**Background**
Small and medium factories glue housings, lamps and filters with hot-melt adhesive, often by hand and unevenly. They need a floor-standing glue dispensing gantry that repeats a taught path. They buy single machines from a dealer, move them between lines and repair them with their own fitter. About 300 machines a year are planned, at a middle price.

**Goals**
- Reach 400 x 300 x 145 mm.
- Carry 10 kg of work and 5 kg at the tool besides the heated head. Take a 100 N hand push on the work surface.
- Move at 600 mm/s horizontally and 320 mm/s vertically, reaching full speed within 0.2 s under load.
- Repeat a path within 0.2 mm.
- Offer a work surface of at least 180 x 140 mm, 700 to 900 mm above the floor. It can be exchanged and returns within 0.2 mm.
- Melt glue at up to 200 °C, ready within 15 minutes. Cartridges are changed without tools.

**Constraints**
- Glue comes in 30 ml cartridges with a Luer lock to ISO 80369-7, driven by air at up to 6 bar.
- Supply: 220 V single phase, at most 650 W; compressed air through a 6 mm tube.
- At most 900 mm wide, 850 mm deep, 1,550 mm high and 110 kg. One person rolls it over a flat floor; it then stands firm.
- It must not tip under a 150 N horizontal push 1.25 m above the floor.
- The tool must not drop when power fails or the stop is pressed.
- Drives are covered against glue drips and fingers.
- It runs indoors through an eight-hour shift.
- Wearing parts are standard trade items, replaced with hand tools.

# The design

**What the loads ask**

1. **Accelerations.** 600 mm/s in 0.2 s is 3 m/s². The table's moving parts are estimated at 1.6 kg, so with 10 kg of work Y needs 11.6 × 3 = 35 N. Carriage, Z unit and head are estimated at 8 kg, so with 5 kg more X needs 13 × 3 = 39 N. Z lifts 7.9 kg at 1.6 m/s²: 7.9 × 11.4 = 90 N before any balancing.

**Who moves: work or bridge**

2. **The table moves in Y under a fixed bridge.** A travelling bridge would add about 17 kg of beam, columns, covers and X drive to X's 13 kg: 30 × 3 = 90 N, and a belt on each side. The moving table costs depth, but the machine is still only 751 mm deep.

3. **Belts, not screws.** A screw of 10 mm lead would turn at 3,600 rpm for 600 mm/s, where a stepper has little torque left. A 20-tooth 3 mm pulley moves 60 mm a turn, so 600 rpm is enough.

**One drive, used three times**

4. **Motor.** A NEMA 23 stepper with 2 N m holding torque should give about 1 N m at 600 rpm. At the belt that is 2000π/60 = 105 N. X and Y use little over a third of it.

5. **Z balance and brake.** An extension spring (1.2 mm wire, 150 coils, 0.145 N/mm) pulls 13 N with the head up and 34 N with it down. The worst lift is then 90 − 13 = 77 N of 105 N. A 2 N m power-off brake holds 209 N against 65 N of unbalanced weight.

6. **Belt and idler.** Each strand is set to 105 N, so neither goes slack at the 105 N that the motor gives at speed. A set screw in a jack post pushes the motor along 3 mm of slot. The idler pin carries 210 N at rest and up to 2 × 209 = 418 N at the motor's peak, when the other strand goes slack.

7. **Guides.** All axes use 15 mm miniature rails with long blocks. X and Y have two rails 100 mm apart, Z has one.
   - If all 13 kg hung at the nozzle, 141 mm before the beam, each X block would see 128 × 141 / 100 / 2 = 90 N. Z's two blocks, 60 mm apart, see about 78 × 80 / 60 = 104 N each.
   - A 100 N push on the work plate's corner puts about 140 N on one Y block.
   - These blocks are rated in kilonewtons. Rails of 560, 470 and 275 mm cover the travel, both blocks and 5 mm of overrun at each end.

**A bridge that stays square and closed**

8. **The flat base.** A welded frame distorts, so it carries no rail. A 12 mm milled aluminium plate bolts to four gussets and carries the Y rails and both columns. Its rail dowels' holes and the columns' hole and slot are cut in one set-up. Their 0.03 mm play over 615 mm turns the bridge by 0.02 mm over X's travel.

9. **Beam.** A 6063 channel, 160 mm high and 109 mm deep behind its face, holds the X motor, which reaches 88 mm back from the beam's face. Sag doesn't set the size: the 12 mm web alone sags 128 × 600³ / (48 × 69,000 × 4.1×10⁶) = 0.002 mm. Milling it from solid would turn most of the block into chips, so one extrusion die is justified.

10. **Columns.** They are 15 mm plate, 115 mm deep. With both ends rigid, 39 N sways them 39 / (2 × 619) = 0.03 mm. In 12 mm plate that doubles, and an M8 thread in the edge keeps only 2 mm of metal on each side.

11. **Covers.** Two bridges carry the Z unit over and under the beam's cover, so its front needs no slot. A stainless cover roofs the Y drive, and the saddle reaches round it.

**Melting and pressing the glue**

12. **Heated sleeve.** An aluminium sleeve holds the cartridge and a 150 W heater. Its 280 g need 280 × 0.9 × 180 = 45 kJ, or about 5 minutes. Two PTFE rings keep it 3 mm clear of the jacket. The orifice wears, and a nozzle in one piece would be a spare made to drawing. So a brass M6 printer nozzle with a 0.8 mm bore screws into the nozzle as its tip and seals with its inner end. Two spanners change it.

13. **Over-temperature.** The controller works up to 200 °C and its alarm contact opens at 205 °C. A separate cut-out opens at 216 °C, below the seal's 230 °C and the cartridge's 240 °C.

14. **Closing the cartridge.** Six bar on the 22.5 mm bore lifts the air cap with 239 N. An 8 x 16 mm aluminium bail takes it through a thumb screw. From the air alone, the stress at the screw hole is at most 239 × 75 / 4 / 107 = 42 MPa. Tightening the screw by hand can load the bail more; its section has to be worked out with a measured hand torque and the bail's temperature. Nine turns free the bail, which swings forward. A steel head would bring the heat to the fingers, so the screw has a phenolic knob, by which the bail is swung too.

**Work plate, cabinet and wiring**

15. **Work plate.** 200 x 156 x 10 mm phenolic laminate, on two dowels with a hole and a slot. Larger jigs use the same screws and dowels.

16. **Cabinet.** 40 x 40 x 2 mm steel tube. Four casters move it; four levelling feet, set further out to the sides, take the load in use.

17. **Electrics.** A 24 V, 350 W supply feeds three stepper drivers through a contactor. One stop contact drops the contactor and the air valve; the other sets the brake. A fan draws air across the plate.

18. **Cables.** Z's cables and the head's lead and air tube run through a drag chain on the beam, bend radius 50 mm. The X and Z motors' cables go down between the left column and its cover. Motors, brake and sensors unplug where they sit.

**Making 300 a year**

- Frame: sawn tube and laser-cut plate, MIG welded and powder coated.
- Panels, doors, console, covers and side box: 1.2 and 1.5 mm steel, laser cut, folded where needed, powder coated.
- Deck, Y cover and side walls: stainless sheet.
- Base, Z and head plates, columns, saddle, carriage and jaws: milled 6061, anodised.
- Beam: extruded, then both rail seats milled in one set-up.
- Sleeve, jacket, cap, nozzle, rings, pins and spacers: turned.
- Bought: guides, motors, pulleys, belts, bearings, buffers, sensors, chain, casters, feet, switches, pendant, electrics, pneumatics, nozzle tip and heater parts.

**Assembly and service**

1. Weld and coat the frame; fit casters, feet and the wired electrics plate.
2. Build the Y drive on the base plate and bolt it down. Add console, deck, saddle, Y cover and work plate.
3. Build the beam, X drive and columns on the bench. Lower them, with their dowels, into the base plate's holes and screw them from inside the cabinet, through 20 mm holes in the top rails.
4. Fit column covers, Z unit, chain, hood and beam covers, then the head.
5. Add side box, doors, rear panel and pendant. Test earth, air, stop and brake.

For service, the electrics face forward and are reached through the doors. Drive parts are common to the three axes, except belts, rails, buffers and Z's braked motor.

**Check against the brief**

The model below still lacks the guard, Z clamp, heat cover with its wider bail, insulated cartridge-lifting cap and catalogue spring asked for here. All five hold up its release.

| Target | Verdict |
|---|---|
| Reach | Met: 400 x 300 x 145 mm; the nozzle stops 1 mm above the work plate |
| Loads, speeds, 0.2 s | To be tested: at most 77 N is needed before friction, against about 105 N estimated at the belt. The guides carry the 100 N push: about 140 N on a block rated in kilonewtons |
| Path within 0.2 mm | To be tested; the columns' 15 mm wide feet and the open beam's twist may give more movement than calculated |
| Work surface | Met: 200 x 156 mm at 797 mm |
| Plate returns within 0.2 mm | Met: about 0.1 mm at a corner, from 0.05 mm play at the dowels |
| 200 °C in 15 minutes | Sleeve about 5 minutes; glue to be tested |
| Cartridge and tool-free change | Change missed while hot, until the cap lifts the cartridge out; the seal at the Luer cone is to be tested, because the cartridge also rests on its flange |
| Air | Inlet met: 6 mm tube, with filter and gauge for 10 bar. Not shown at the cap: its fitting is rated for 150 °C and sits over a 200 °C sleeve. The cap's temperature must be measured, and fitting and tube chosen by it |
| 220 V, 650 W | Met: 350 / 0.85 + 150 = 562 W |
| Size | Met without the guard: 811 x 751 x 1,380 mm |
| Mass | 93 kg estimated without the guard; to be weighed with it |
| Rolling by one person | To be tested |
| Tipping at 150 N | Not shown: about 180 N, from an estimated centre of mass without the guard, counts on the pads' outer edges. About the feet's studs it is at most 93 × 9.81 × 215 / 1,250 = 157 N. The front feet must move forward or the studs be proved stiff enough; to be tested with the guard |
| Tool held without power | The brake holds 209 N against 65 N; its timing is to be tested, and a broken Z belt would let the head fall. A spring-applied clamp on the Z rail, which must grow for it, has to hold the slide itself whenever the motors are off or the guard is open |
| Drips and fingers | Drips met: the X and Z drives stay above the nozzle, and the Y cover overhangs its side walls by 6 mm; fingers missed: slits of about 11 mm along the Y cover and the beam cover admit a fingertip, and the Z drive is open from below. An interlocked guard must enclose the work area, beam and drag chain, also during teaching, and stop all axes and vent the cartridge when opened; its run-down time, size, mass and effect on tipping are to be checked |
| Eight-hour shift | Cabinet temperature to be tested |
| Standard wearing parts | Missed for the Z spring, which is made to drawing; nozzle tip, belts, guides, bearings and seal are trade items. Z must take a catalogue spring; its lift is then to be worked out anew |
| Middle price | Not costed; parts and labour at 300 a year, with the guard, have to be priced |

Other points stay open. There are no encoders, so a lost step shows only at the next homing; the machine must home between workpieces, or its motors need encoders. Timed air makes the bead depend on the glue's temperature; how much it varies while the controller regulates is to be measured. The touch temperatures of jacket, bail and knob must be measured; a heat-insulating cover over jacket and nozzle, sized by that test, and an insulated grip on the cap must prevent burns during a change. Heat-resistant gloves for the cartridge come with the machine. They are worn from the start of a change, because the bail's bare metal gets hot only 6 mm under the knob. The bail clears the jacket by only 0.5 mm and must be widened for the cover; the cap must lift the cartridge out with it, because gloved fingers can't grasp a flange that stands 2 mm above the jacket's rim. The work area is open until the guard encloses it.

design.py (build123d, millimetres) builds the pieces and their assembly, and ends with product, the parts list, where each made piece names the folder of its shop programs. Its other words: bodies: what moves as one, the first standing still; joins: how the copies of a body hold; joints: a tree, each at 0 in the pose drawn; stops: copies that meet at the end of a range; loops: pins that close a linkage; couples: gears, screws, belts and cables; springs: their two ends; cables: drawn only; order: each copy with the way it comes from, and how far; show: about six seconds of the product at work; carries: the load of its use; yearly: how many are made in a year; spec: the ratings, loads, sizes and flows of such a product; drives: what moves each axis; tools: tool points with their payload. Part 1 of 5:

FILE: design.py
"""Floor-standing three-axis hot-melt dispensing gantry, 400 x 300 x 145 mm of travel."""

import math
from collections import namedtuple
from itertools import product as combinations

from build123d import *


RIGHT, LEFT, BACK, FRONT, UP, DOWN = (1, 0, 0), (-1, 0, 0), (0, 1, 0), (0, -1, 0), (0, 0, 1), (0, 0, -1)


def both(size, about=0):
    return about - size, about + size


def grid(xs, ys, zs):
    """Every point of the given rows; a single number is a row of one."""
    return list(combinations(*(row if hasattr(row, "__iter__") else [row] for row in (xs, ys, zs))))


def facing(point, way):
    """A place whose z runs along way, and whose x stays the product's x where it can."""
    return Plane(point, x_dir=BACK if abs(way[0]) == 1 else RIGHT if way[0] == 0 else UP, z_dir=way).location


# ---------------------------------------------------------------- sizes: stock and screws

SHEET, THICK_SHEET, GALVANISED, FLAG_SHEET = 1.2, 1.5, 2, 1
PITCH = {3: 0.5, 4: 0.7, 5: 0.8, 6: 1, 8: 1.25, 12: 1.75, 14: 2}
CLEAR = {3: 3.4, 4: 4.5, 5: 5.5, 6: 6.6, 8: 9}
COUNTERBORE = {3: 6.5, 4: 7.5, 5: 9.5, 8: 14.5}
CLINCH_HOLE = {3: 4.2, 4: 5.4}
STANDOFF_HOLE = {3: 4.2, 4: 7.1}
RIVET_NUT, RIVET_NUT_LENGTH, RIVET_NUT_PLAIN = 6.1, 9, 2  # M4, as set in the frame's 2 mm walls
DOWEL, DOWEL_PRESS, DOWEL_PLAY = 5, 0.02, 0.03
SHORT_DOWEL, LONG_DOWEL = 12, 40
LEAD_IN = 0.5
UNDER_HEAD = 4.5  # metal left under a counterbored screw
GROMMET_HOLE, WIDE_GROMMET_HOLE = 20, 25

# ---------------------------------------------------------------- sizes: cabinet

WIDTH = 660
DEPTH = 500
SIDE = WIDTH / 2
TUBE, TUBE_RADIUS = 40, 4
TUBE_WALL = 2
UNDERSIDE, FRAME_TOP = 96, 727
POST_X, FRONT_Y, REAR_Y = SIDE - TUBE / 2, TUBE / 2, DEPTH - TUBE / 2
SILL_Z, LINTEL_Z, TOP_RAIL_Z = UNDERSIDE + TUBE / 2, 615, FRAME_TOP - TUBE / 2
POST_LENGTH, CROSS_LENGTH, SIDE_LENGTH = FRAME_TOP - UNDERSIDE, WIDTH - 2 * TUBE, DEPTH - 2 * TUBE
FLOOR_Z = 104
PANEL_X = SIDE - TUBE_RADIUS
PANEL_HEIGHT, PANEL_Z = POST_LENGTH - 2 * TUBE, (UNDERSIDE + FRAME_TOP) / 2
REAR_PANEL, REAR_SCREWS = (610, 620), (-250, 0, 250)
GUSSET, GUSSET_THICK, GUSSET_HOLE = 56, 10, 18
FOOT_PLATE = (170, 80, 10)
FOOT_Y, FOOT_THREAD, FOOT_PAD, FOOT_HEIGHT = 50, 14, 80, 120
CASTER_X, CASTER_Y = 192, 35
CASTER_HOLES = 22, 25
CASTER_HEIGHT, CASTER_PLATE, CASTER_WHEEL, CASTER_TRAIL = UNDERSIDE - FOOT_PLATE[2], 2.5, 66, 28
DOOR_GAP, DOOR_SIDE_GAP = 3, 4
DOOR_DEEP, DOOR_TOP_GAP, PIVOT_IN, DOOR_SWING = 20, 3.6, 11, 112
DOOR_WIDTH = CROSS_LENGTH / 2 - DOOR_SIDE_GAP - DOOR_GAP / 2
DOOR_HEIGHT = LINTEL_Z - SILL_Z - TUBE - DOOR_GAP - DOOR_TOP_GAP
DOOR_X, DOOR_Z = (DOOR_GAP + DOOR_WIDTH) / 2, SILL_Z + TUBE / 2 + DOOR_GAP + DOOR_HEIGHT / 2
PIVOT_X = DOOR_X + DOOR_WIDTH / 2 - PIVOT_IN
BUSH_FLANGE, BUSH_NECK, BUSH_LENGTH = 12, 7, 7.5
PULL, PULL_HOLE, PULL_X = (45, 112), (38, 100), 52.5
CATCH_X, CATCH_HOLES, CATCH_Y, STRIKE = 25, 15, 28, (30, 14)
CATCH_SCREWS = [*both(CATCH_HOLES, -CATCH_X), *both(CATCH_HOLES, CATCH_X)]
FAN, FAN_HOLES, FAN_AT = 80, 71.5, (250, 480)
EARTH_AT, CORD_AT = (345, 640), (364, 500)
CORD, COIL_RADIUS, COIL_PITCH, COIL_TURNS, COIL_X = 5, 16, 7, 16, 349  # the pendant's coiled cord
FLOOR_EARTH_AT, BASE_EARTH_AT, CONSOLE_EARTH_AT = (-200, 340), (-200, 350), (250, -60)
INLET_AT, INLET_HOLE, REAR_EARTH_AT = (255, 250), (28, 48), (255, 190)  # IEC 60320 C14
FILTER_AT, FILTER_HOLES, AIR_IN_AT = (-190, 520), 17, (-262, 490)
PENDANT_Y, PENDANT_NECK, PENDANT_GRIP, PENDANT_STANDOFF = 117, 600, (39, 90, 132), 4.5
HOLSTER_HEIGHT = 62
HOLSTER_PLAY, HOLSTER_GAP, HOLSTER_HOLES = 2.5, 50, 18

# ---------------------------------------------------------------- sizes: base, deck and console

OVERHANG = 100
PLATE, DECK_SHEET, BASE_SETBACK = 12, 1, 3
BASE_TOP = FRAME_TOP + PLATE
DECK_TOP = BASE_TOP + DECK_SHEET
CONSOLE_NOSE, CONSOLE_KNEE, CONSOLE_BOTTOM = -210, 672, 612
CONSOLE_LIP, CONSOLE_TAB, CONSOLE_SCREW_Z = 20, 16, 603
CONSOLE_SCREWS, LIP_REBATE_Y = (-240, -80, 80, 240), CONSOLE_LIP + 0.5 - OVERHANG
SLOPE_ANGLE = math.degrees(math.atan2(BASE_TOP - CONSOLE_KNEE, -OVERHANG - CONSOLE_NOSE))
CONTROLS_UP = 70  # along the slope, from its lower edge
BUTTONS, BUTTON_THREAD = (-288, -204.5, -121, 288), 19
BLANK_WINDOW = 136, 74
BLANK_PLATE, BLANK_STUDS = (164, 88), (75, 30)
TRAY, TRAY_X, TRAY_DEEP = (136, 64), 179, 35
STOP_X, STOP_THREAD, POWER_X = -32, 22, 27.5
ROCKER_HOLE = 28, 22  # KCD4 cut-out
DECK_SCREW_X, DECK_EDGE_X = 188, 313
LIP_SCREWS = grid(both(DECK_SCREW_X), CONSOLE_LIP / 2 + 1 - OVERHANG, 0)
DECK_SCREWS = LIP_SCREWS + grid(both(DECK_EDGE_X), (-5, 255), 0) + grid((*both(DECK_SCREW_X), *both(DECK_EDGE_X)), 485, 0)
BASE_BOLTS = grid(both(CROSS_LENGTH / 2 - GUSSET_HOLE), (TUBE + GUSSET_HOLE, DEPTH - TUBE - GUSSET_HOLE), 0)
CABLE_WINDOW, CABLE_WINDOW_AT, WINDOW_RADIUS = (68, 60), (-292, 366, 0), 7

# ---------------------------------------------------------------- sizes: the drive that all three axes share

# An axis has its own frame: y along the travel from its middle, z out of the rails' seat.
Drive = namedtuple("Drive", "name frame travel pose motor idler belt rails rail_length rail_mid carrier body thick")
RAIL_WIDTH, RAIL_HIGH, RAIL_PITCH, RAIL_HOLE_END = 15, 10, 40, 15  # MGN15
RAIL_PIN_HIGH, RAIL_PIN_END = 3.5, 20  # the Y and Z rails lie against three dowels each
BLOCK, BLOCK_HOLES, BLOCK_THREAD, BLOCK_APART, GUIDE_HIGH = (32, 58.8), 25, 4, 60, 16  # MGN15H
MOTOR, MOTOR_LENGTH, MOTOR_HOLES, MOTOR_PILOT, MOTOR_FLANGE = 56.4, 76, 47.14, 38.1, 6  # NEMA 23
MOTOR_RELIEF, MOTOR_PLUG, BRAKE_PLUG, PLUG_OUT, SENSOR_PLUG = 11, (16, 9), (8, 6), 6, 5
SHAFT, SHAFT_LENGTH, SHAFT_FLAT, OUTLET_AT, BRAKE_LENGTH, BRAKE_OUTLET_AT = 8, 21, 3.5, 62, 35, 29.5
TENSION, PILOT_PLAY, MOTOR_SCREW_DOWN = 3, 0.1, 5.5  # a motor slides in slots to tighten its belt
JACK_X, JACK_GAP, JACK_HIGH, JACK_SCREW_AT, JACK_SPIGOT, JACK_SCREW = -10, 7, 8, 3.5, 4.5, 12  # a set screw in a post pushes it there
TEETH, BELT_PITCH, BELT_WIDTH, BELT_BACK, TOOTH_DEEP = 20, 3, 15, 1.2, 1.2  # HTD 3M
PULLEY, PULLEY_FLANGE, PULLEY_WIDTH = 18.34, 24, 18.5  # HTD 3M
GROOVE, GROOVE_DEEP, BELT_Z = 30, 7, 3
PULLEY_Z = BELT_Z - PULLEY_WIDTH / 2
IDLER_BEARING, IDLER_BORE, IDLER_RECESS, BEARING_PRESS = (5, 13, 4), 11, 2.75, 0.01  # ball bearing 695
PIN_SPIGOT, PIN_PLAY, PIN_COLLAR, PIN_FLATS, PIN_SHOULDER, SPACER_BORE_PLAY = 8, 0.02, 12, 10, 7, 0.1
PIN_THREAD, PIN_STUB, PIN_WASHER, CLIP_GROOVE, CLIP_THICK = 6, 10, 1.6, 4, 0.7  # DIN 6799
JAW_LENGTH, JAW_BACK, JAW_LAND, JAW_SCREW_X, JAW_SCREWS = 36, 2, 5, -3.5, 5.5
JAW_GROOVE, JAW_TEETH = 2, [k * BELT_PITCH for k in range(-5, 6)]
JAW_HIGH = GUIDE_HIGH - BELT_Z + BELT_WIDTH / 2
CLAMP_THICK, CLAMP_SCREWS, CLAMP_SCREW_DOWN, BELT_SQUEEZE = 4, 13, 2.8, 0.1
CLAMP_X = -PULLEY / 2 - BELT_BACK + BELT_SQUEEZE
BUFFER, OVERRUN = 14, 5
END_BUFFER, END_BUFFER_STUD, END_BUFFER_X = (15, 20), 10, 23  # X and Y run square onto two at each end
SENSOR_X, SENSOR_HOLES, SENSOR_BACK, SENSOR_LEAD, SENSOR_HIGH = 24, 4, 9, 18, 12
FLAG_LENGTH, FLAG_DROP, FLAG_SCREW_X, FLAG_SCREWS = 20, 9, 17, 6

HEAD_X, BEAM_Z = -73, 1170
BEAM_FACE, Z_FACE, Y_MID, Z_MID = 316, 255, 175, 1182.5
# Travels, and the places of motors, idlers and rails
X_AXIS = Drive("X", Plane((0, BEAM_FACE, BEAM_Z), DOWN, FRONT).location, 400, HEAD_X, -260, 265, 0, both(50), 560, 0, "frame", "carriage", 8)
Y_AXIS = Drive("Y", Pos(0, Y_MID, BASE_TOP), 300, -126, 215, -205, 0, both(50), 470, 11, "frame", "table", 8)
Z_AXIS = Drive("Z", Plane((HEAD_X, Z_FACE, Z_MID), RIGHT, FRONT).location, 145, 72.5, 129.5, -125.5, 19, (-17,), 275, 0, "carriage", "head", 10)
AXES = X_AXIS, Y_AXIS, Z_AXIS

# ---------------------------------------------------------------- sizes: table

Y_COVER_WIDTH, Y_COVER_ENDS, Y_COVER_HIGH = 162, (-64, 448), 28
Y_COVER_SCREWS, Y_COVER_SCREW_Z, Y_COVER_TOP_SCREWS = 52, 14, 42
Y_COVER_SHEET = 2
END_BLOCK, END_BLOCK_SCREWS, END_BLOCK_BUFFER_Z = (150, 12, Y_COVER_HIGH - Y_COVER_SHEET), 64, 18
END_BLOCK_Y = (Y_COVER_ENDS[0] + Y_COVER_SHEET + END_BLOCK[1] / 2, Y_COVER_ENDS[1] - Y_COVER_SHEET - END_BLOCK[1] / 2)
END_FACES = (END_BLOCK_Y[0] + END_BLOCK[1] / 2, END_BLOCK_Y[1] - END_BLOCK[1] / 2)
SADDLE_ENDS = [face - Y_MID - way * (END_BUFFER[1] + OVERRUN + Y_AXIS.travel / 2) for face, way in zip(END_FACES, (-1, 1))]
WALL, WALL_HOLE_IN, WALL_SCREWS = (16.5, END_FACES[1] - END_FACES[0] - 1, 15), 11.5, (-215, 0, 215)  # it leaves the saddle an 11 mm slit
CHEEK, CHEEK_X = (10, 120, 24), 87.5
FIXTURE_SCREWS = 48
CHEEK_SCREWS = 25
FIXTURE = (200, 156, 10)
FIXTURE_HOLE, FIXTURE_SLOT = DOWEL + 0.05, 7

# ---------------------------------------------------------------- sizes: bridge

COLUMN_DEEP, COLUMN_IN, COLUMN_FRONT = 115, 300, 310
COLUMN_THICK = 15
COLUMN_X, COLUMN_Y = COLUMN_IN + COLUMN_THICK / 2, COLUMN_FRONT + COLUMN_DEEP / 2
COLUMN_REAR = COLUMN_FRONT + COLUMN_DEEP
BEAM_HIGH, BEAM_FLANGE, BEAM_LIP, BEAM_GUARD = 160, 8, 14, (5, 15)
RAIL_PAD, RAIL_SHOULDER, RAIL_RELIEF, DRIVER_NOTCH = 2, 3, 1, (8, 5.5)
BEAM_TOP, BEAM_DEEP = BEAM_Z + BEAM_HIGH / 2, COLUMN_REAR - BEAM_FACE
COLUMN_TOP = BEAM_TOP - 1.5  # the drag chain's bend runs out over the column's cover
COLUMN_HIGH = COLUMN_TOP - BASE_TOP
COLUMN_BOLTS, COLUMN_DOWEL_Y, COLUMN_DOWEL_OUT, COLUMN_DOWEL_SLOT, BOLT_ACCESS = both(47.5), 34.5, 10, 8, 20
CABLE_CHAMFER, CABLE_CHAMFER_OFF = 4, 1  # where the cables turn under the column's foot
COLUMN_SCREWS = (783, 1077)
COLUMN_WINDOW, COLUMN_WINDOW_AT = (44, 36), (378, 1220)
BEAM_BOLTS = grid(both(68), 0, -PLATE / 2) + grid(both((BEAM_HIGH - BEAM_LIP) / 2), 0, BEAM_LIP / 2 - BEAM_DEEP)
BEAM_DOWELS, BEAM_DOWEL, BEAM_DOWEL_LENGTH = grid(both(36), 0, -PLATE / 2), 6, 24
BACK_SCREWS = grid(both((BEAM_HIGH - BEAM_LIP) / 2), (-250, 0, 250), -BEAM_DEEP)
BEAM_CABLE_HOLE, BEAM_CABLE_AT = WIDE_GROMMET_HOLE, (-272, 372)
COVER_FRONT, COVER_TOP = 280, 1255
COVER_RETURN = 10.5
COVER_BOTTOM = BEAM_Z - BEAM_HIGH / 2
COVER_SCREW_X, COVER_SCREWS = 323, 52.5
BEAM_END_HIGH, BEAM_END_SCREWS = 154, 36
BEAM_END_DEEP = COLUMN_FRONT - COVER_FRONT - SHEET - THICK_SHEET
COLUMN_SLOT, COLUMN_SLOT_AT = (32, 52), (348, 868)
CARRIAGE_WIDTH, BRIDGE_HIGH, BRIDGE_AT, BRIDGE_SCREWS = 104, 12, (-93, 88), 44
BRIDGE_SEAT, BRIDGE_DOWEL_Y, KEY_WAY = 1, -2, (6, 7)
BRIDGE_DEEP = BEAM_FACE - GUIDE_HIGH - X_AXIS.thick + BRIDGE_SEAT - Z_FACE - PLATE
LUG_HIGH, LUG_REACH = 70, COLUMN_IN - END_BUFFER[1] - OVERRUN - X_AXIS.travel / 2  # the carriage's lugs strike the buffers
BEAM_END_BUFFER_Z = COLUMN_FRONT - SHEET - BEAM_FACE + GUIDE_HIGH + X_AXIS.thick / 2

# ---------------------------------------------------------------- sizes: Z unit and drag chain

HOOD_WIDTH, HOOD_FRONT, HOOD_KNEE, HOOD_RIDGE, HOOD_TOP = 109, 224, 1349, 314, 1380
HOOD_RADIUS = 20
HOOD_REAR, HOOD_SKIRT, HOOD_BOTTOM, HOOD_TAIL = 400, 1278, 1095, (232, 277)
HOOD_SCREWS = (1060, 1235)
BACK_PLATE_WIDTH, BACK_PLATE_ENDS = HOOD_WIDTH - 2 * SHEET, (-151.5, 165.5)
SLIDE_WIDTH, SLIDE_ENDS = 100, (-231, 60)
Z_PLATE, Z_PLATE_AT = (112, 60, 10), -201
Z_PLATE_SCREWS = 26, 15
Z_PLATE_DOWELS = both(Z_PLATE_SCREWS[0])
SPRING_X, SPRING_TOP, SPRING_FOOT, ANCHOR, ANCHOR_POST = -43, 155.5, -200, 4, 5
SPRING_WIRE, SPRING_OUTER, SPRING_COILS, SPRING_FREE = 1.2, 11, 150, 202
SPRING_HOOK = (ANCHOR_POST + SPRING_WIRE) / 2
SPRING_LENGTH = SPRING_TOP - Z_AXIS.pose - SPRING_FOOT + 2 * SPRING_HOOK
BRACKET_SHEET, BRACKET_X, BRACKET_SCREWS = GALVANISED, (0, 38), (9, 29)
LINK_PITCH, LINK_HIGH = 25, 20
LINK_WIDTH, LINK_ROOM, LINK_GAP, LINK_TURN = 40, (30, 15), 3.6, 30
LINKS, RESTING_LINKS, CHAIN_RADIUS = 29, 12, 50
CHAIN_START, CHAIN_END, CHAIN_Y = -225, 41, 365
CHAIN_Z = BEAM_TOP + LINK_HIGH / 2
CHAIN_TOP = CHAIN_Z + 2 * CHAIN_RADIUS
TONGUE, TONGUE_THICK, TONGUE_SCREWS = 22, 2.5, (14, 8)
LEAD_OUT_Y = 357
LEAD_CLIP_AT, LEAD_CLIP_REACH, LEAD_CLIP_OUT, LEAD_CLIP_WIDTH, LEAD_CLIP_WALL = (246, 1344), 20, 8, 10, 1.5  # the clip that holds the head's lead and tube up
TIE_LOOP, TIE_WIDTH, TIE_THICK = (8.8, 4.8), 3.6, 1  # drawn tight round the 5 mm lead and the 4 mm tube

# ---------------------------------------------------------------- sizes: heated head, from the nozzle's tip

HEAD_PLATE, HEAD_PLATE_ENDS, HEAD_PLATE_KNEE = (112, 10), (39, 237), 63
HEAD_HOLES_X, HEAD_HOLES_APART, HEAD_HOLES_AT = 50, 36, (111, 205.5)
SPACER, HEAD_GAP, SPACER_SEAT, SPACER_PRESS, SPACER_PILOT, SPACER_PLAY = 9, 3, 2, 0.06, 1, 0.1
JACKET, JACKET_ENDS, JACKET_TAPER, JACKET_FOOT = 66, (18, 135), 8, 48
JACKET_BORE, JACKET_FLAT, JACKET_FLOOR, JACKET_MOUTH = 50, 31, 24, 33
JACKET_SCREWS = (57, 107)
VENT, VENT_ARCH, VENT_Z, VENT_ANGLES = 4.5, 13, 76, (5, 32, 59, 121, 148, 175)
RING_PLAY, LOWER_RING, UPPER_RING, RING_SKIRT = 0.05, 4, 10, 3
GALLERY, GALLERY_DEEP, MAINS_HOLE = 5, 6, 5.5  # the mains leads lie under the upper ring and leave through the jacket's wall
RING = JACKET_BORE - RING_PLAY
KEY_Z, KEY_POCKET, KEY_SCREW = VENT_Z + VENT_ARCH, 3, 12
TORQUE_PIN, TORQUE_PIN_Z, TORQUE_PIN_PLAY = (6, 16), 82, 0.1  # it holds the sleeve against the nozzle's spanner
SLEEVE, SLEEVE_BORE, SLEEVE_TOP, SLEEVE_SEAT, SLEEVE_BOSS = 44, 25.6, 127, 39, 30  # 30 ml cartridge
POCKETS_AT, HEATER_ANGLE, PROBE_ANGLE, CUTOUT_ANGLE = 17.4, 180, 40, 140
EARTH_ANGLE, EARTH_RECESS, SLEEVE_EARTH_AT, HEAD_EARTH_Z = 100, 7, 18, 150
HEATER, PROBE, CUTOUT, POCKET_PLAY = (6, 60), (6, 40), (6.5, 30), 0.1
CUTOUT_CAN, CUTOUT_LEAD, CUTOUT_WALL, CUTOUT_FLOOR = (4, 16), 1, 0.6, 4  # the live can and its return lead in their insulating sleeve
NOZZLE, NOZZLE_FLATS, NOZZLE_FOOT, NOZZLE_CONE, NOZZLE_SHOULDER = 30, 27, (13, 5.5), 14, 19
SEAL, SEAL_SQUEEZED, SEAL_GROOVE = 2, 1.6, 2.6  # the cap's O-ring seals radially, squeezed 20%
SPOUT, SPOUT_LENGTH, SPOUT_TAPER, SPOUT_COLLAR = 4, 9.5, 0.06, (7.5, 10, 7.4)  # male Luer lock, ISO 80369-7
LUER_MOUTH, LUER_DEEP, LUER_HUB, LUER_ENTRY, COLLAR_ROOM = 4.27, 7.5, 6.5, 5, (12.5, 7.5)  # female 6% cone, ISO 80369-7
CARTRIDGE_FLOOR = SLEEVE_SEAT + 0.5
NOZZLE_THREAD, NOZZLE_STUB, NOZZLE_TOP = 12, SLEEVE_SEAT - COLLAR_ROOM[1] - NOZZLE_SHOULDER, CARTRIDGE_FLOOR - SPOUT_LENGTH + LUER_ENTRY
NOZZLE_PASSAGE, ORIFICE, ORIFICE_LENGTH = 3.6, 0.8, 1
TIP_THREAD, TIP_LENGTH, TIP_FACE, TIP_FLATS, TIP_HEX, TIP_BORE = 6, 12.5, 2, 7, (2, 5), 2  # brass printer nozzle
TIP_GROOVE = 6.4, 2  # where its thread in the nozzle runs out
CARTRIDGE, CARTRIDGE_BORE, CARTRIDGE_FLANGE = 25.2, 22.5, 5  # 30 ml cartridge
CARTRIDGE_TOP = SLEEVE_TOP + UPPER_RING + CARTRIDGE_FLANGE
CAP, CAP_TOP, CAP_PORT_AT, CAP_PORT_ANGLE = 38, 154, 9, 200
CAP_PLUG, CAP_PLUG_LENGTH, CAP_SEAL = CARTRIDGE_BORE - 0.2, 8, 19
CAP_PASSAGE, CAP_PASSAGE_AT, CAP_PORT_DEEP, CAP_DIMPLE = 2, 7.6, 5.5, (6.5, 1.5)
BAIL, BAIL_INSIDE, BAIL_ARCH_Z, BAIL_PIVOT_Z = 83, 67, 160, 123
BAIL_THICK, BAIL_END, BAIL_BUSH, BAIL_SWING = 16, 9, (5.2, 7, 9), 118
LEAD_BLOCK, LEAD_BLOCK_AT, LEAD_BLOCK_SCREWS = (19, 22, 32), (-46.5, 20, 141), (5, 15)
HEAD_Y = Z_FACE - GUIDE_HIGH - Z_AXIS.thick - Z_PLATE[2] - HEAD_GAP - HEAD_PLATE[1] - JACKET_FLAT
NOZZLE_Z = Z_MID + Z_AXIS.pose + Z_PLATE_AT - HEAD_HOLES_AT[0]

# ---------------------------------------------------------------- sizes: side box, from the middle of its front

BOX_WIDTH, BOX_HEIGHT, BOX_FRONT = 106, 312, 275
BOX_DEEP, BOX_RETURN = 150, 17
BOX_WALL_X = BOX_WIDTH / 2 - SHEET
BOX_ROCKER_Z, CONTROLLER_Z, PURGE_Z, GAUGE_Z, REGULATOR_Z = 113, 51, -2, -54, -114
CONTROLLER, CONTROLLER_HOLE = 48, 45  # IEC 61554
PURGE_THREAD, GAUGE_THREAD, REGULATOR_THREAD, SOCKET_THREAD = 12, 40, 30, 12
UNION_THREAD, FEED_THREAD, HEAD_TUBE, FEED_TUBE = 12, 14, 4, 6
SOCKET_AT, AIR_OUT_AT = (-29, 35, BOX_HEIGHT / 2), (38, 35, BOX_HEIGHT / 2)
AIR_FEED_AT, BOX_GROMMET_AT = (-33, 100, -BOX_HEIGHT / 2), (36, 70, -BOX_HEIGHT / 2)
BOX_SCREWS = grid(BOX_WALL_X, (47, 137), (-85, 90))
LID_SCREWS = grid(-BOX_WIDTH / 2, (15, 135), both(BOX_HEIGHT / 2 - 10))
BOX_STANDOFF, RELAY_AT, RELAY_HOLES, VALVE_AT, VALVE_HOLES = 6, (108, 70), 23.8, (108, -40), 15
BOX_EARTH_AT, FUSE_AT, FUSE_THREAD, FUSE_DEEP = (BOX_WIDTH / 2, 110, -125), (-10, BOX_DEEP, 120), 12, 30

# ---------------------------------------------------------------- sizes: electrics plate, from its middle

ELECTRICS, RAIL_SCREW_UP = (440, 520), 8
ELECTRICS_Z, ELECTRICS_SCREWS = (SILL_Z + LINTEL_Z) / 2 + RAIL_SCREW_UP, (180, (LINTEL_Z - SILL_Z) / 2)
DRIVER, DRIVER_HOLES, DRIVERS_AT = (34, 118, 75.5), 56, grid((-180, -125, -70), 150, 0)
SUPPLY, SUPPLY_HOLES, SUPPLY_AT = (215, 115, 30), (75, 25), (-95, -150, 0)
DIN_RAIL, DIN_RAIL_HOLES, DIN_RAIL_AT = (280, 35, 7.5), 130, (70, -20, 0)  # EN 60715
EARTH_ROW_X, FUSES_X, TERMINALS_X, CONTACTOR_X, BREAKER_X = -55, -21, 30, 100, 150
MODULE_HIGH, TERMINAL, FUSE_TERMINAL = 65, 6.2, 8.2
PLATE_EARTH_AT = (170, -160, 0)
BOARD, BOARD_HOLES, BOARD_AT, BOARD_STANDOFF = (140, 90, 1.6), grid((-65, 0, 65), both(40), 0), (100, 150), 8
PLATE_SCREWS = grid(both(ELECTRICS_SCREWS[0]), both(ELECTRICS_SCREWS[1]), 0)
SUPPLY_SCREWS = grid(both(SUPPLY_HOLES[0], SUPPLY_AT[0]), both(SUPPLY_HOLES[1], SUPPLY_AT[1]), 0)
DRIVER_SCREWS = [p for x, y, _ in DRIVERS_AT for p in grid(x, both(DRIVER_HOLES, y), 0)]
DIN_RAIL_SCREWS = grid(both(DIN_RAIL_HOLES, DIN_RAIL_AT[0]), DIN_RAIL_AT[1], 0)
BOARD_SCREWS = [(BOARD_AT[0] + x, BOARD_AT[1] + y, 0) for x, y, _ in BOARD_HOLES]
BOARD_PLUGS = {  # pin 1 of each socket
    "X driver": (-55, 38), "Y driver": (-37, 38), "Z driver": (-19, 38), "X home": (9, 38), "Y home": (21, 38), "Z home": (33, 38),
    "pendant": (47, 38), "24 V": (-56, -38), "contactor": (-46, -38), "stop": (-37, -38), "brake": (-23.7, -38), "valve": (-14, -38), "fan": (9, -38),
    "button 1": (20, -38), "button 2": (31, -38), "button 3": (42, -38), "button 4": (53, -38),
}

# ---------------------------------------------------------------- sizes: bought parts that others meet

FOOT_NUT_Z, PLUG_LENGTH, PANEL_NUT = 38, 52, 4
BUFFER_SEAT, FAN_THICK, INLET_DEEP, INLET_EARTH, BOOT_ENDS = 15.5, 25, 36, 14, (20, 58)
BUTTON_DEEP, STOP_DEEP, ROCKER_DEEP, CONTROLLER_DEEP, GAUGE_DEEP, REGULATOR_DEEP = 30, 42, 28, 80, 36, 49
LEAD_PLUG_HIGH, UNION_HIGH, COLLET_HIGH, FITTING_HIGH = 35, 8, 4, 11
RELAY_HIGH, DRIVER_PLUG_X, SUPPLY_TERMINALS, MODULE_TERMINALS = 23, 9, 18, 45
THUMB_SCREW, THUMB_STUD, HEAD_PLUG_HIGH = 55, 12, 55
SOCKET_DEEP, UNION_DEEP, LOCK_WASHER = 11, 14, 0.5
SOCKET_MOUTH, ODD_MOUTHS = 7.5, {"brake": 11.5, "fan": 5}  # where a lead leaves its plug, above the motion board

# ---------------------------------------------------------------- frames of the sub-assemblies

WORLD = Location()
BASE = Pos(0, 0, BASE_TOP)
CONSOLE = Pos(0, -OVERHANG, BASE_TOP)
ON_SLOPE = Pos(0, CONSOLE_NOSE + OVERHANG, CONSOLE_KNEE - BASE_TOP) * Rot(SLOPE_ANGLE, 0, 0) * Pos(0, CONTROLS_UP, 0)
SLOPE = CONSOLE * ON_SLOPE
TRAY_FLOOR = SLOPE * Pos(TRAY_X, 0, -TRAY_DEEP)
HEAD = Pos(HEAD_X, HEAD_Y, NOZZLE_Z)
BOX = Pos(-SIDE - BOX_WIDTH / 2, BOX_FRONT, COVER_TOP - BOX_HEIGHT / 2)
PANEL = facing((0, DEPTH - TUBE - GALVANISED, ELECTRICS_Z), FRONT)
MOTION_BOARD = PANEL * Pos(*BOARD_AT, BOARD_STANDOFF - GALVANISED)
PENDANT = Pos(PANEL_X, PENDANT_Y, PENDANT_NECK)
DOORS = [facing((-DOOR_X, 0, DOOR_Z), BACK), facing((DOOR_X, 0, DOOR_Z), BACK) * Rot(0, 0, 180)]
CASTERS = [Pos(p) for p in grid(both(CASTER_X), (CASTER_Y, DEPTH - CASTER_Y), 0)]
FEET = grid(both(POST_X), (FOOT_Y, REAR_Y), 0)  # the rear feet stand right under their posts, against tipping


def rider(axis):
    """The underside of an axis's moving plate."""
    return axis.frame * Pos(0, axis.pose, GUIDE_HIGH)


Z_MOUNT = rider(Z_AXIS) * Pos(0, Z_PLATE_AT, Z_AXIS.thick)
FIXTURE_SEAT = rider(Y_AXIS) * Pos(0, 0, Y_AXIS.thick + CHEEK[2])
Y_WALLS = [Pos(way * END_BLOCK[0] / 2, sum(END_FACES) / 2, 0) * Rot(0, 0, 180 * (way < 0)) for way in (-1, 1)]
BEAM_ENDS = [facing((x, COLUMN_FRONT - SHEET, BEAM_Z), FRONT) * Rot(0, 0, 180 * (x < 0)) for x in both(SIDE)]

# ---------------------------------------------------------------- hole patterns of an axis


def rail_holes(length):
    count = round((length - 2 * RAIL_HOLE_END) / RAIL_PITCH) + 1
    return [(k - (count - 1) / 2) * RAIL_PITCH for k in range(count)]


def rail_screws(axis, z=0):
    return grid(axis.rails, [axis.rail_mid + y for y in rail_holes(axis.rail_length)], z)


def rail_pins(axis, z=0):
    """The dowels that each rail's inner side is pushed against."""
    inner = [x - math.copysign((RAIL_WIDTH + DOWEL) / 2, x) for x in axis.rails]
    return grid(inner, (axis.rail_mid, *both(axis.rail_length / 2 - RAIL_PIN_END, axis.rail_mid)), z)


def blocks(axis):
    return grid(axis.rails, both(BLOCK_APART / 2), 0)


def block_screws(axis, z):
    return [p for x, y, _ in blocks(axis) for p in grid(both(BLOCK_HOLES / 2, x), both(BLOCK_HOLES / 2, y), z)]


def motor_screws(axis, z):
    return grid(both(MOTOR_HOLES / 2, axis.belt), both(MOTOR_HOLES / 2, axis.motor), z)


def on_jack(axis, gap, z):
    """A point so far from the side of the motor's flange that faces the idler."""
    return axis.belt + JACK_X, axis.motor - math.copysign(MOTOR / 2 + gap, axis.motor), z


def buffers(axis, z=-GROOVE_DEEP):
    return grid(axis.belt, both((axis.travel + JAW_LENGTH + BUFFER) / 2 + OVERRUN), z)


def on_sensor(axis, across, along, z):
    """Points of the home sensor, which stands at the motor's end of the travel."""
    way = math.copysign(1, axis.motor)
    return grid([axis.belt + SENSOR_X + x for x in across], way * (axis.travel / 2 + along), z)


def jaw_screws(axis, z):
    return grid(axis.belt + JAW_SCREW_X, both(JAW_SCREWS), z)


def flag_screws(axis, z):
    return grid(axis.belt + FLAG_SCREW_X, both(FLAG_SCREWS), z)


def polar(radius, angle, z):
    return radius * math.cos(math.radians(angle)), radius * math.sin(math.radians(angle)), z


# ---------------------------------------------------------------- features


def block(xs, ys, zs, mode=Mode.ADD):
    with Locations((min(xs), min(ys), min(zs))):
        Box(*(abs(b - a) for a, b in (xs, ys, zs)), align=Align.MIN, mode=mode)


def bosses(diameter, length, points=((0, 0, 0),), way=UP, mode=Mode.ADD):
    with Locations(*(facing(p, way) for p in points)):
        Cylinder(diameter / 2, length, align=(Align.CENTER, Align.CENTER, Align.MIN), mode=mode)


def holes(diameter, depth, points=((0, 0, 0),), way=DOWN):
    bosses(diameter, depth, points, way, Mode.SUBTRACT)


def blind_threads(size, depth, points, way=DOWN):
    """Tapped holes, with the tap drill's hole three pitches further."""
    holes(size, depth, points, way)
    holes(size - PITCH[size], depth + 3 * PITCH[size], points, way)


def counterbores(size, thick, points, way=DOWN, left=UNDER_HEAD):
    holes(CLEAR[size], thick, points, way)
    holes(COUNTERBORE[size], thick - left, points, way)


def pads(size, radius, length, points=((0, 0, 0),), way=UP, mode=Mode.ADD):
    """Prisms on a rectangle with round corners, or on a slot if the radius is half its width."""
    with BuildSketch(mode=Mode.PRIVATE) as outline:
        if 2 * radius >= min(size):
            SlotOverall(max(size), min(size), rotation=90 * (size[1] > size[0]))
        elif radius:
            RectangleRounded(*size, radius)
        else:
            Rectangle(*size)
    with Locations(*(facing(p, way) for p in points)):
        add(Solid.extrude(outline.face(), (0, 0, length)), mode=mode)


def pockets(size, radius, depth, points=((0, 0, 0),), way=DOWN):
    pads(size, radius, depth, points, way, Mode.SUBTRACT)


def outline(points, radii=()):
    """A polygon, with a radius at the corners that radii lists as (corner, radius)."""
    face = Face(Wire.make_polygon(points))
    for corner, radius in radii:
        face = face.fillet_2d(radius, [face.vertices().sort_by_distance(corner)[0]])
    return face if face.normal_at().Z > 0 else -face


def turned(*points, mode=Mode.ADD):
    """Revolves the profile through (diameter, z) points about z."""
    revolve(Plane.XZ * outline([(d / 2, z) for d, z in points]), Axis.Z, mode=mode)


def hexagon(flats, zs):
    corners = [polar(flats / math.sqrt(3), 60 * k, zs[0]) for k in range(6)]
    extrude(Face(Wire.make_polygon(corners)), zs[1] - zs[0], UP)


def folded(points, thick, wide=None):
    """The section of a sheet that lies left of the line through points. A bend's inner radius is the thickness, unless wide gives its outer one by the point's number."""
    line = [Vector(p) for p in points]
    normals = [Vector(0, 0, 1).cross(b - a).normalized() for a, b in zip(line, line[1:])]
    mitres = [(a + b) / (1 + a.dot(b)) for a, b in zip([normals[0], *normals], [*normals, normals[-1]])]
    other = [p + m * thick for p, m in zip(line, mitres)]
    radii = []
    for k, (p, q, a, b) in enumerate(zip(line[1:], other[1:], normals, normals[1:]), 1):
        outer, inner = (p, q) if a.cross(b).Z > 0 else (q, p)
        radius = (wide or {}).get(k, 2 * thick)
        radii += [(outer, radius), (inner, radius - thick)]
    return outline(line + other[::-1], radii)


def tray(size, height, thick):
    """A sheet on z = 0 with four flanges, which nearly close at the corners."""
    for plane, (span, length) in ((Plane.XZ, size), (Plane.YZ, size[::-1])):
        section = plane * folded([(-span / 2, height), (-span / 2, 0), (span / 2, 0), (span / 2, height)], thick)
        extrude(section, length / 2 - 2 * thick, both=True)
    for way in (-1, 1):
        x, y = (way * s / 2 for s in size)
        block((x, x - way * thick), both(size[1] / 2 - thick - 0.2), (3 * thick, height))
        block(both(size[0] / 2 - thick - 0.2), (y, y - way * thick), (3 * thick, height))


def frame_tube(length):
    """Square tube along x."""
    pads((TUBE, TUBE), TUBE_RADIUS, length, [(-length / 2, 0, 0)], RIGHT)
    pockets((TUBE - 2 * TUBE_WALL,) * 2, TUBE_RADIUS - TUBE_WALL, length, [(-length / 2, 0, 0)], RIGHT)


def barbs(hole, width, panel):
    """Two spring arms that snap behind a panel, on the long sides of its cut-out."""
    edge = hole / 2 - 0.1
    for way in (-1, 1):
        block((way * (edge - 2.6), way * (edge - 1)), both(width / 2 + 1), (-14, 0), Mode.SUBTRACT)
        for y in both(width / 2 + 0.5):
            block((way * (edge - 2.6), way * edge), both(0.5, y), (-14, 0), Mode.SUBTRACT)
        ramp = outline([(way * edge, -panel), (way * (edge + 0.7), -panel), (way * edge, -panel - 5)])
        extrude(Plane.XZ * ramp, width / 2, both=True)


def drive_seat(axis):
    """All that a 12 mm plate needs to carry one axis."""
    run = axis.motor - axis.idler
    pockets((GROOVE, abs(run) + GROOVE), GROOVE / 2, GROOVE_DEEP, [(axis.belt, axis.idler + run / 2, 0)])
    for width, depth, points in ((MOTOR_PILOT + PILOT_PLAY, PLATE, [(axis.belt, axis.motor, 0)]), (CLEAR[5], PLATE, motor_screws(axis, 0)), (COUNTERBORE[5], MOTOR_SCREW_DOWN, motor_screws(axis, 0))):
        pockets((width, width + TENSION), width / 2, depth, points)
    holes(PIN_SPIGOT, PLATE, [(axis.belt, axis.idler, 0), on_jack(axis, JACK_GAP, 0)])
    if axis is not X_AXIS:
        holes(DOWEL - DOWEL_PRESS, SHORT_DOWEL - RAIL_PIN_HIGH, rail_pins(axis))
    blind_threads(3, 8, rail_screws(axis) + on_sensor(axis, both(SENSOR_HOLES), -SENSOR_BACK, 0))
    holes(7, PLATE, on_sensor(axis, [SENSOR_HOLES], SENSOR_LEAD, 0))


def rider_seat(axis):
    """The holes of a moving plate for its blocks, belt jaw and home flag."""
    counterbores(3, axis.thick, block_screws(axis, axis.thick))
    counterbores(4, axis.thick, jaw_screws(axis, axis.thick), left=3.5)
    holes(3, axis.thick, flag_screws(axis, axis.thick))


# ---------------------------------------------------------------- made pieces: cabinet


def make_post():
    with BuildPart() as post:
        frame_tube(POST_LENGTH)
    return post.part


def make_front_rail():
    with BuildPart() as rail:
        frame_tube(CROSS_LENGTH)
    return rail.part


def make_sill():
    with BuildPart() as sill:
        frame_tube(CROSS_LENGTH)
        holes(RIVET_NUT, TUBE_WALL, grid(both(PIVOT_X), PIVOT_IN - FRONT_Y, TUBE / 2))
    return sill.part


def make_lintel():
    with BuildPart() as lintel:
        frame_tube(CROSS_LENGTH)
        holes(RIVET_NUT, TUBE_WALL, grid(both(PIVOT_X), PIVOT_IN - FRONT_Y, -TUBE / 2), UP)
        holes(RIVET_NUT, TUBE_WALL, grid(CATCH_SCREWS, CATCH_Y - FRONT_Y, -TUBE / 2), UP)
        holes(RIVET_NUT, TUBE_WALL, grid(CONSOLE_SCREWS, -TUBE / 2, CONSOLE_SCREW_Z - LINTEL_Z), BACK)
    return lintel.part


def make_rear_rail():
    with BuildPart() as rail:
        frame_tube(CROSS_LENGTH)
        holes(RIVET_NUT, TUBE_WALL, grid(REAR_SCREWS, TUBE / 2, 0), FRONT)
        holes(RIVET_NUT, TUBE_WALL, grid(both(ELECTRICS_SCREWS[0]), -TUBE / 2, RAIL_SCREW_UP), BACK)
    return rail.part


def make_top_side_rail():
    with BuildPart() as rail:
        frame_tube(SIDE_LENGTH)
        holes(BOLT_ACCESS, TUBE, grid([COLUMN_Y + y - DEPTH / 2 for y in COLUMN_BOLTS], 0, TUBE / 2))  # for a column's screws and their key
    return rail.part


def make_low_side_rail():
    with BuildPart() as rail:
        frame_tube(SIDE_LENGTH)
        holes(FOOT_THREAD + 2, TUBE_WALL, [(FOOT_Y - DEPTH / 2, 0, -TUBE / 2)], UP)
    return rail.part


def make_foot_plate():
    """Its origin is the cabinet's corner, half way through the plate. One thread is for a front foot, the other for a rear one."""
    length, width, thick = FOOT_PLATE
    with BuildPart() as plate:
        pads((length, width), TUBE_RADIUS, thick, [(length / 2, width / 2, -thick / 2)])
        holes(FOOT_THREAD, thick, grid(SIDE - POST_X, (FOOT_Y, DEPTH - REAR_Y), thick / 2))
        holes(6, thick, grid(both(CASTER_HOLES[0], SIDE - CASTER_X), both(CASTER_HOLES[1], CASTER_Y), thick / 2))
    return plate.part


def make_gusset():
    with BuildPart() as gusset:
        with BuildSketch():
            Polygon((6, 0), (GUSSET, 0), (GUSSET, 10), (10, GUSSET), (0, GUSSET), (0, 6), align=None)
        extrude(amount=-GUSSET_THICK)
        holes(8, GUSSET_THICK, [(GUSSET_HOLE, GUSSET_HOLE, 0)])
    return gusset.part


def make_floor():
    with BuildPart() as floor:
        with BuildSketch():
            Rectangle(CROSS_LENGTH, SIDE_LENGTH)
            with Locations((FLOOR_EARTH_AT[0], FLOOR_EARTH_AT[1] - DEPTH / 2)):
                Circle(2, mode=Mode.SUBTRACT)
        extrude(amount=SHEET)
    return floor.part


def on_side_panel(y, z):
    return y - DEPTH / 2, z - PANEL_Z


def make_fan_panel():
    with BuildPart() as panel:
        with BuildSketch():
            Rectangle(SIDE_LENGTH, PANEL_HEIGHT)
            with Locations(on_side_panel(*FAN_AT)):
                with GridLocations(FAN_HOLES, FAN_HOLES, 2, 2):
                    Circle(CLEAR[4] / 2, mode=Mode.SUBTRACT)
                with GridLocations(0, 8, 1, 8):
                    SlotOverall(60, 5, mode=Mode.SUBTRACT)
            with Locations(on_side_panel(*EARTH_AT)):
                Circle(GROMMET_HOLE / 2, mode=Mode.SUBTRACT)
        extrude(amount=SHEET)
    return panel.part


def make_pendant_panel():
    with BuildPart() as panel:
        with BuildSketch():
            Rectangle(SIDE_LENGTH, PANEL_HEIGHT)
            with Locations(on_side_panel(DEPTH / 2, 220)), GridLocations(80, 12, 2, 5):
                SlotOverall(60, 5, mode=Mode.SUBTRACT)  # vents
            with Locations(on_side_panel(PENDANT_Y, PENDANT_NECK - HOLSTER_HEIGHT / 2)), GridLocations(2 * HOLSTER_HOLES, 0, 2, 1):
                Circle(CLINCH_HOLE[4] / 2, mode=Mode.SUBTRACT)
            with Locations(on_side_panel(*CORD_AT)):
                Circle(GROMMET_HOLE / 2, mode=Mode.SUBTRACT)
        extrude(amount=SHEET)
    return panel.part


def make_rear_panel():
    with BuildPart() as panel:
        with BuildSketch():
            RectangleRounded(*REAR_PANEL, 4)
            with Locations(*((x, z - PANEL_Z) for x in REAR_SCREWS for z in (SILL_Z, LINTEL_Z, TOP_RAIL_Z))):
                Circle(CLEAR[4] / 2, mode=Mode.SUBTRACT)
            with Locations((0, 660 - PANEL_Z)), GridLocations(80, 12, 5, 3):
                SlotOverall(60, 5, mode=Mode.SUBTRACT)  # vents
            with Locations((0, -PANEL_Z)):
                with Locations(INLET_AT):
                    Rectangle(*INLET_HOLE, mode=Mode.SUBTRACT)
                with Locations(FILTER_AT), GridLocations(2 * FILTER_HOLES, 0, 2, 1):
                    Circle(CLINCH_HOLE[4] / 2, mode=Mode.SUBTRACT)
                with Locations(REAR_EARTH_AT):
                    Circle(2, mode=Mode.SUBTRACT)
                with Locations(AIR_IN_AT):
                    Circle(GROMMET_HOLE / 2, mode=Mode.SUBTRACT)
        extrude(amount=SHEET)
    return panel.part


def make_door():
    """The left door; turned over, it is the right one."""
    with BuildPart() as door:
        tray((DOOR_WIDTH, DOOR_HEIGHT), DOOR_DEEP, SHEET)
        pockets(PULL_HOLE, 0, SHEET, [(DOOR_X - PULL_X, 0, SHEET)])
        holes(BUSH_NECK + 0.3, DOOR_HEIGHT, [(DOOR_X - PIVOT_X, -DOOR_HEIGHT / 2, PIVOT_IN)], BACK)
    return door.part


def make_door_strike():
    """The face that the magnet pulls is y = 0; the top is welded under the door's flange."""
    long, leg = STRIKE
    with BuildPart() as strike:
        extrude(Plane.YZ * folded([(0, -leg), (0, 0), (-leg, 0)], THICK_SHEET), long / 2, both=True)
    return strike.part


def make_hinge_bush():
    bore, flange = CLEAR[4], DOOR_GAP - 0.1
    with BuildPart() as bush:
        turned((bore, 0), (BUSH_FLANGE, 0), (BUSH_FLANGE, flange), (BUSH_NECK, flange), (BUSH_NECK, BUSH_LENGTH), (bore, BUSH_LENGTH))
    return bush.part


def make_pendant_holster():
    """A channel with two lips; the pendant's plug and cord pass out between them."""
    out, half = PENDANT_STANDOFF + PENDANT_GRIP[0] + HOLSTER_PLAY + THICK_SHEET, PENDANT_GRIP[1] / 2 + HOLSTER_PLAY + THICK_SHEET
    side = [(out, HOLSTER_GAP / 2), (out, half), (0, half)]
    with BuildPart() as holster:
        extrude(folded(side + [(x, -y) for x, y in side[::-1]], THICK_SHEET), HOLSTER_HEIGHT, DOWN)
        holes(CLEAR[4], THICK_SHEET, grid(0, both(HOLSTER_HOLES), -HOLSTER_HEIGHT / 2), RIGHT)
    return holster.part


def make_electrics_plate():
    with BuildPart() as plate:
        with BuildSketch():
            RectangleRounded(*ELECTRICS, 5)
        extrude(amount=-GALVANISED)
        holes(CLEAR[4], GALVANISED, PLATE_SCREWS + SUPPLY_SCREWS)
        holes(CLINCH_HOLE[4], GALVANISED, DRIVER_SCREWS + DIN_RAIL_SCREWS)
        holes(STANDOFF_HOLE[3], GALVANISED, BOARD_SCREWS)
        holes(4, GALVANISED, [PLATE_EARTH_AT])
    return plate.part


def make_motion_board():
    with BuildPart() as board:
        with BuildSketch():
            Rectangle(*BOARD[:2])
            with Locations(*BOARD_HOLES):
                Circle(1.6, mode=Mode.SUBTRACT)
        extrude(amount=BOARD[2])
    return board.part


# ---------------------------------------------------------------- made pieces: console

CONSOLE_LINE = [(y + OVERHANG, z - BASE_TOP) for y, z in (
    (CONSOLE_LIP - OVERHANG, BASE_TOP), (-OVERHANG, BASE_TOP), (CONSOLE_NOSE, CONSOLE_KNEE), (CONSOLE_NOSE, CONSOLE_BOTTOM),
    (-THICK_SHEET, CONSOLE_BOTTOM), (-THICK_SHEET, CONSOLE_BOTTOM - CONSOLE_TAB))]

def make_console():
    with BuildPart() as console:
        extrude(Plane.YZ * folded(CONSOLE_LINE, THICK_SHEET), SIDE, both=True)
        holes(CLEAR[3], THICK_SHEET, [(x, y + OVERHANG, 0) for x, y, _ in LIP_SCREWS])
        holes(CLEAR[4], THICK_SHEET, grid(CONSOLE_SCREWS, OVERHANG, CONSOLE_SCREW_Z - BASE_TOP), FRONT)
        holes(4, THICK_SHEET, [(CONSOLE_EARTH_AT[0], CONSOLE_EARTH_AT[1] + OVERHANG, CONSOLE_BOTTOM - BASE_TOP)], UP)
        with Locations(ON_SLOPE):
            holes(BUTTON_THREAD + 0.2, THICK_SHEET, grid(BUTTONS, 0, 0))
            holes(3, THICK_SHEET, grid(both(BLANK_STUDS[0]), both(BLANK_STUDS[1]), 0))
            pockets(BLANK_WINDOW, 1, THICK_SHEET)
            pockets(TRAY, 0, THICK_SHEET, [(TRAY_X, 0, 0)])
    return console.part


def make_console_cheek():
    inset = THICK_SHEET * math.tan(math.radians(SLOPE_ANGLE / 2))
    nose, bottom = CONSOLE_LINE[3][0] + THICK_SHEET, CONSOLE_LINE[3][1] + THICK_SHEET
    knee = (nose, CONSOLE_LINE[2][1] - THICK_SHEET * math.tan(math.radians(45 - SLOPE_ANGLE / 2)))
    ridge = (inset, -THICK_SHEET)
    corners = [ridge, knee, (nose, bottom), (OVERHANG, bottom), (OVERHANG, -PLATE), (BASE_SETBACK, -PLATE), (BASE_SETBACK, -THICK_SHEET)]
    with BuildPart() as cheek:
        extrude(outline(corners, [(p, THICK_SHEET) for p in corners[:3]]), THICK_SHEET)
    return cheek.part


def make_switch_tray():
    with BuildPart() as switch_tray:
        tray([s + 2 * SHEET for s in TRAY], TRAY_DEEP - THICK_SHEET + SHEET, SHEET)
        holes(STOP_THREAD + 0.3, SHEET, [(STOP_X, 0, SHEET)])
        pockets(ROCKER_HOLE, 0, SHEET, [(POWER_X, 0, SHEET)])
    return switch_tray.part


def make_blank_plate():
    with BuildPart() as plate:
        with BuildSketch():
            RectangleRounded(*BLANK_PLATE, 3)
            with GridLocations(2 * BLANK_STUDS[0], 2 * BLANK_STUDS[1], 2, 2):
                Circle(CLEAR[3] / 2, mode=Mode.SUBTRACT)
        extrude(amount=THICK_SHEET)
    return plate.part


# ---------------------------------------------------------------- made pieces: base and table

COLUMN_DOWELS = grid(both(COLUMN_X), COLUMN_Y + COLUMN_DOWEL_Y, 0)  # in a hole and a slot, they set X square to the Y rails
Y_WALL_SCREWS = [tuple((wall * Pos(-WALL_HOLE_IN, y, 0)).position) for wall in Y_WALLS for y in WALL_SCREWS]


def make_base_plate():
    with BuildPart() as plate:
        block(both(SIDE), (BASE_SETBACK - OVERHANG, DEPTH), (-PLATE, 0))
        block(both(SIDE), (-OVERHANG, LIP_REBATE_Y), (-THICK_SHEET, 0), Mode.SUBTRACT)
        with Locations((0, Y_MID, 0)):
            drive_seat(Y_AXIS)
        pockets(CABLE_WINDOW, WINDOW_RADIUS, PLATE, [CABLE_WINDOW_AT])
        counterbores(8, PLATE, BASE_BOLTS, left=3.5)
        counterbores(8, PLATE, grid(both(COLUMN_X), [COLUMN_Y + y for y in COLUMN_BOLTS], -PLATE), UP, left=3.5)
        holes(BEAM_DOWEL + DOWEL_PLAY, PLATE, COLUMN_DOWELS[:1])
        pockets((COLUMN_DOWEL_SLOT, BEAM_DOWEL + DOWEL_PLAY), BEAM_DOWEL, PLATE, COLUMN_DOWELS[1:])
        holes(5, PLATE, grid(both(END_BLOCK_SCREWS), END_BLOCK_Y, 0))
        blind_threads(3, 8, DECK_SCREWS + Y_WALL_SCREWS)
        blind_threads(4, 7, [(*BASE_EARTH_AT, -PLATE)], UP)
    return plate.part


def make_deck():
    with BuildPart() as deck:
        with BuildSketch():
            with Locations((0, (DEPTH - OVERHANG) / 2)):
                Rectangle(WIDTH, DEPTH + OVERHANG)
            with Locations((0, sum(Y_COVER_ENDS) / 2)):
                RectangleRounded(END_BLOCK[0] + 2, END_BLOCK_Y[1] - END_BLOCK_Y[0] + END_BLOCK[1] + 2, 1, mode=Mode.SUBTRACT)
            with Locations(*((x, COLUMN_Y) for x in both(SIDE))):
                Rectangle(2 * (SIDE - COLUMN_IN) + 1, COLUMN_DEEP + 1, mode=Mode.SUBTRACT)
            with Locations(*DECK_SCREWS):
                Circle(CLEAR[3] / 2, mode=Mode.SUBTRACT)
        extrude(amount=DECK_SHEET)
    return deck.part


def make_y_end_block():
    """Its top edges are rebated for the cover's bend."""
    length, width, high = END_BLOCK
    with BuildPart() as end:
        pads((length, width), 0, high)
        for y in both(width / 2):
            block(both(length / 2), both(Y_COVER_SHEET, y), (high - Y_COVER_SHEET, high), Mode.SUBTRACT)
        counterbores(5, high, grid(both(END_BLOCK_SCREWS), 0, high), left=16)
        blind_threads(4, 9, grid(both(Y_COVER_TOP_SCREWS), 0, high))
        holes(4, width, grid(both(Y_COVER_SCREWS), -width / 2, Y_COVER_SCREW_Z) + grid(both(END_BUFFER_X), -width / 2, END_BLOCK_BUFFER_Z), BACK)
    return end.part


def make_y_side_wall():
    """Its origin is the middle of its outer lower edge."""
    foot, length, high = WALL
    with BuildPart() as wall:
        extrude(Plane.XZ * folded([(-foot, 0), (0, 0), (0, high)], SHEET), length / 2, both=True)
        holes(CLEAR[3], SHEET, grid(-WALL_HOLE_IN, WALL_SCREWS, SHEET))
    return wall.part


def make_y_cover():
    front, rear = Y_COVER_ENDS
    hem = DECK_SHEET + 0.5
    with BuildPart() as cover:
        extrude(Plane.YZ * folded([(rear, hem), (rear, Y_COVER_HIGH), (front, Y_COVER_HIGH), (front, hem)], Y_COVER_SHEET), Y_COVER_WIDTH / 2, both=True)
        holes(CLEAR[4], Y_COVER_SHEET, grid(both(Y_COVER_SCREWS), front, Y_COVER_SCREW_Z), BACK)
        holes(CLEAR[4], Y_COVER_SHEET, grid(both(Y_COVER_TOP_SCREWS), END_BLOCK_Y[1], Y_COVER_HIGH))
    return cover.part


def make_saddle():
    with BuildPart() as saddle:
        block(both(CHEEK_X + CHEEK[0] / 2), SADDLE_ENDS, (0, Y_AXIS.thick))
        rider_seat(Y_AXIS)
        holes(4, Y_AXIS.thick, grid(both(CHEEK_X), both(CHEEK_SCREWS), Y_AXIS.thick))
        holes(DOWEL - DOWEL_PRESS, Y_AXIS.thick, grid(both(CHEEK_X), 0, Y_AXIS.thick))
    return saddle.part


def make_saddle_cheek():
    high = CHEEK[2]
    with BuildPart() as cheek:
        pads(CHEEK[:2], 0, high)
        counterbores(4, high, grid(0, both(CHEEK_SCREWS), high), left=18)
        blind_threads(5, 10, grid(0, both(FIXTURE_SCREWS), high))
        holes(DOWEL + DOWEL_PLAY, high, [(0, 0, high)])
    return cheek.part


def make_fixture_plate():
    thick = FIXTURE[2]
    with BuildPart() as plate:
        pads(FIXTURE[:2], 2, thick)
        counterbores(5, thick, grid(both(CHEEK_X), both(FIXTURE_SCREWS), thick))
        holes(FIXTURE_HOLE, thick, [(-CHEEK_X, 0, thick)])
        pockets((FIXTURE_SLOT, FIXTURE_HOLE), FIXTURE_HOLE / 2, thick, [(CHEEK_X, 0, thick)])
    return plate.part


# ---------------------------------------------------------------- made pieces: bridge

RAIL_SEAT = both(RAIL_WIDTH / 2, X_AXIS.rails[1])
DRIVER_NOTCHES = both(CLAMP_SCREWS, X_AXIS.pose)
BRIDGE_DOWELS = grid(BRIDGE_AT, BRIDGE_DOWEL_Y, 0)


def on_column(points):
    """Where points of the beam's section lie on a column's outer face."""
    return [(COLUMN_THICK / 2, BEAM_FACE - z - COLUMN_Y, BEAM_Z - x - BASE_TOP) for x, _, z in points]
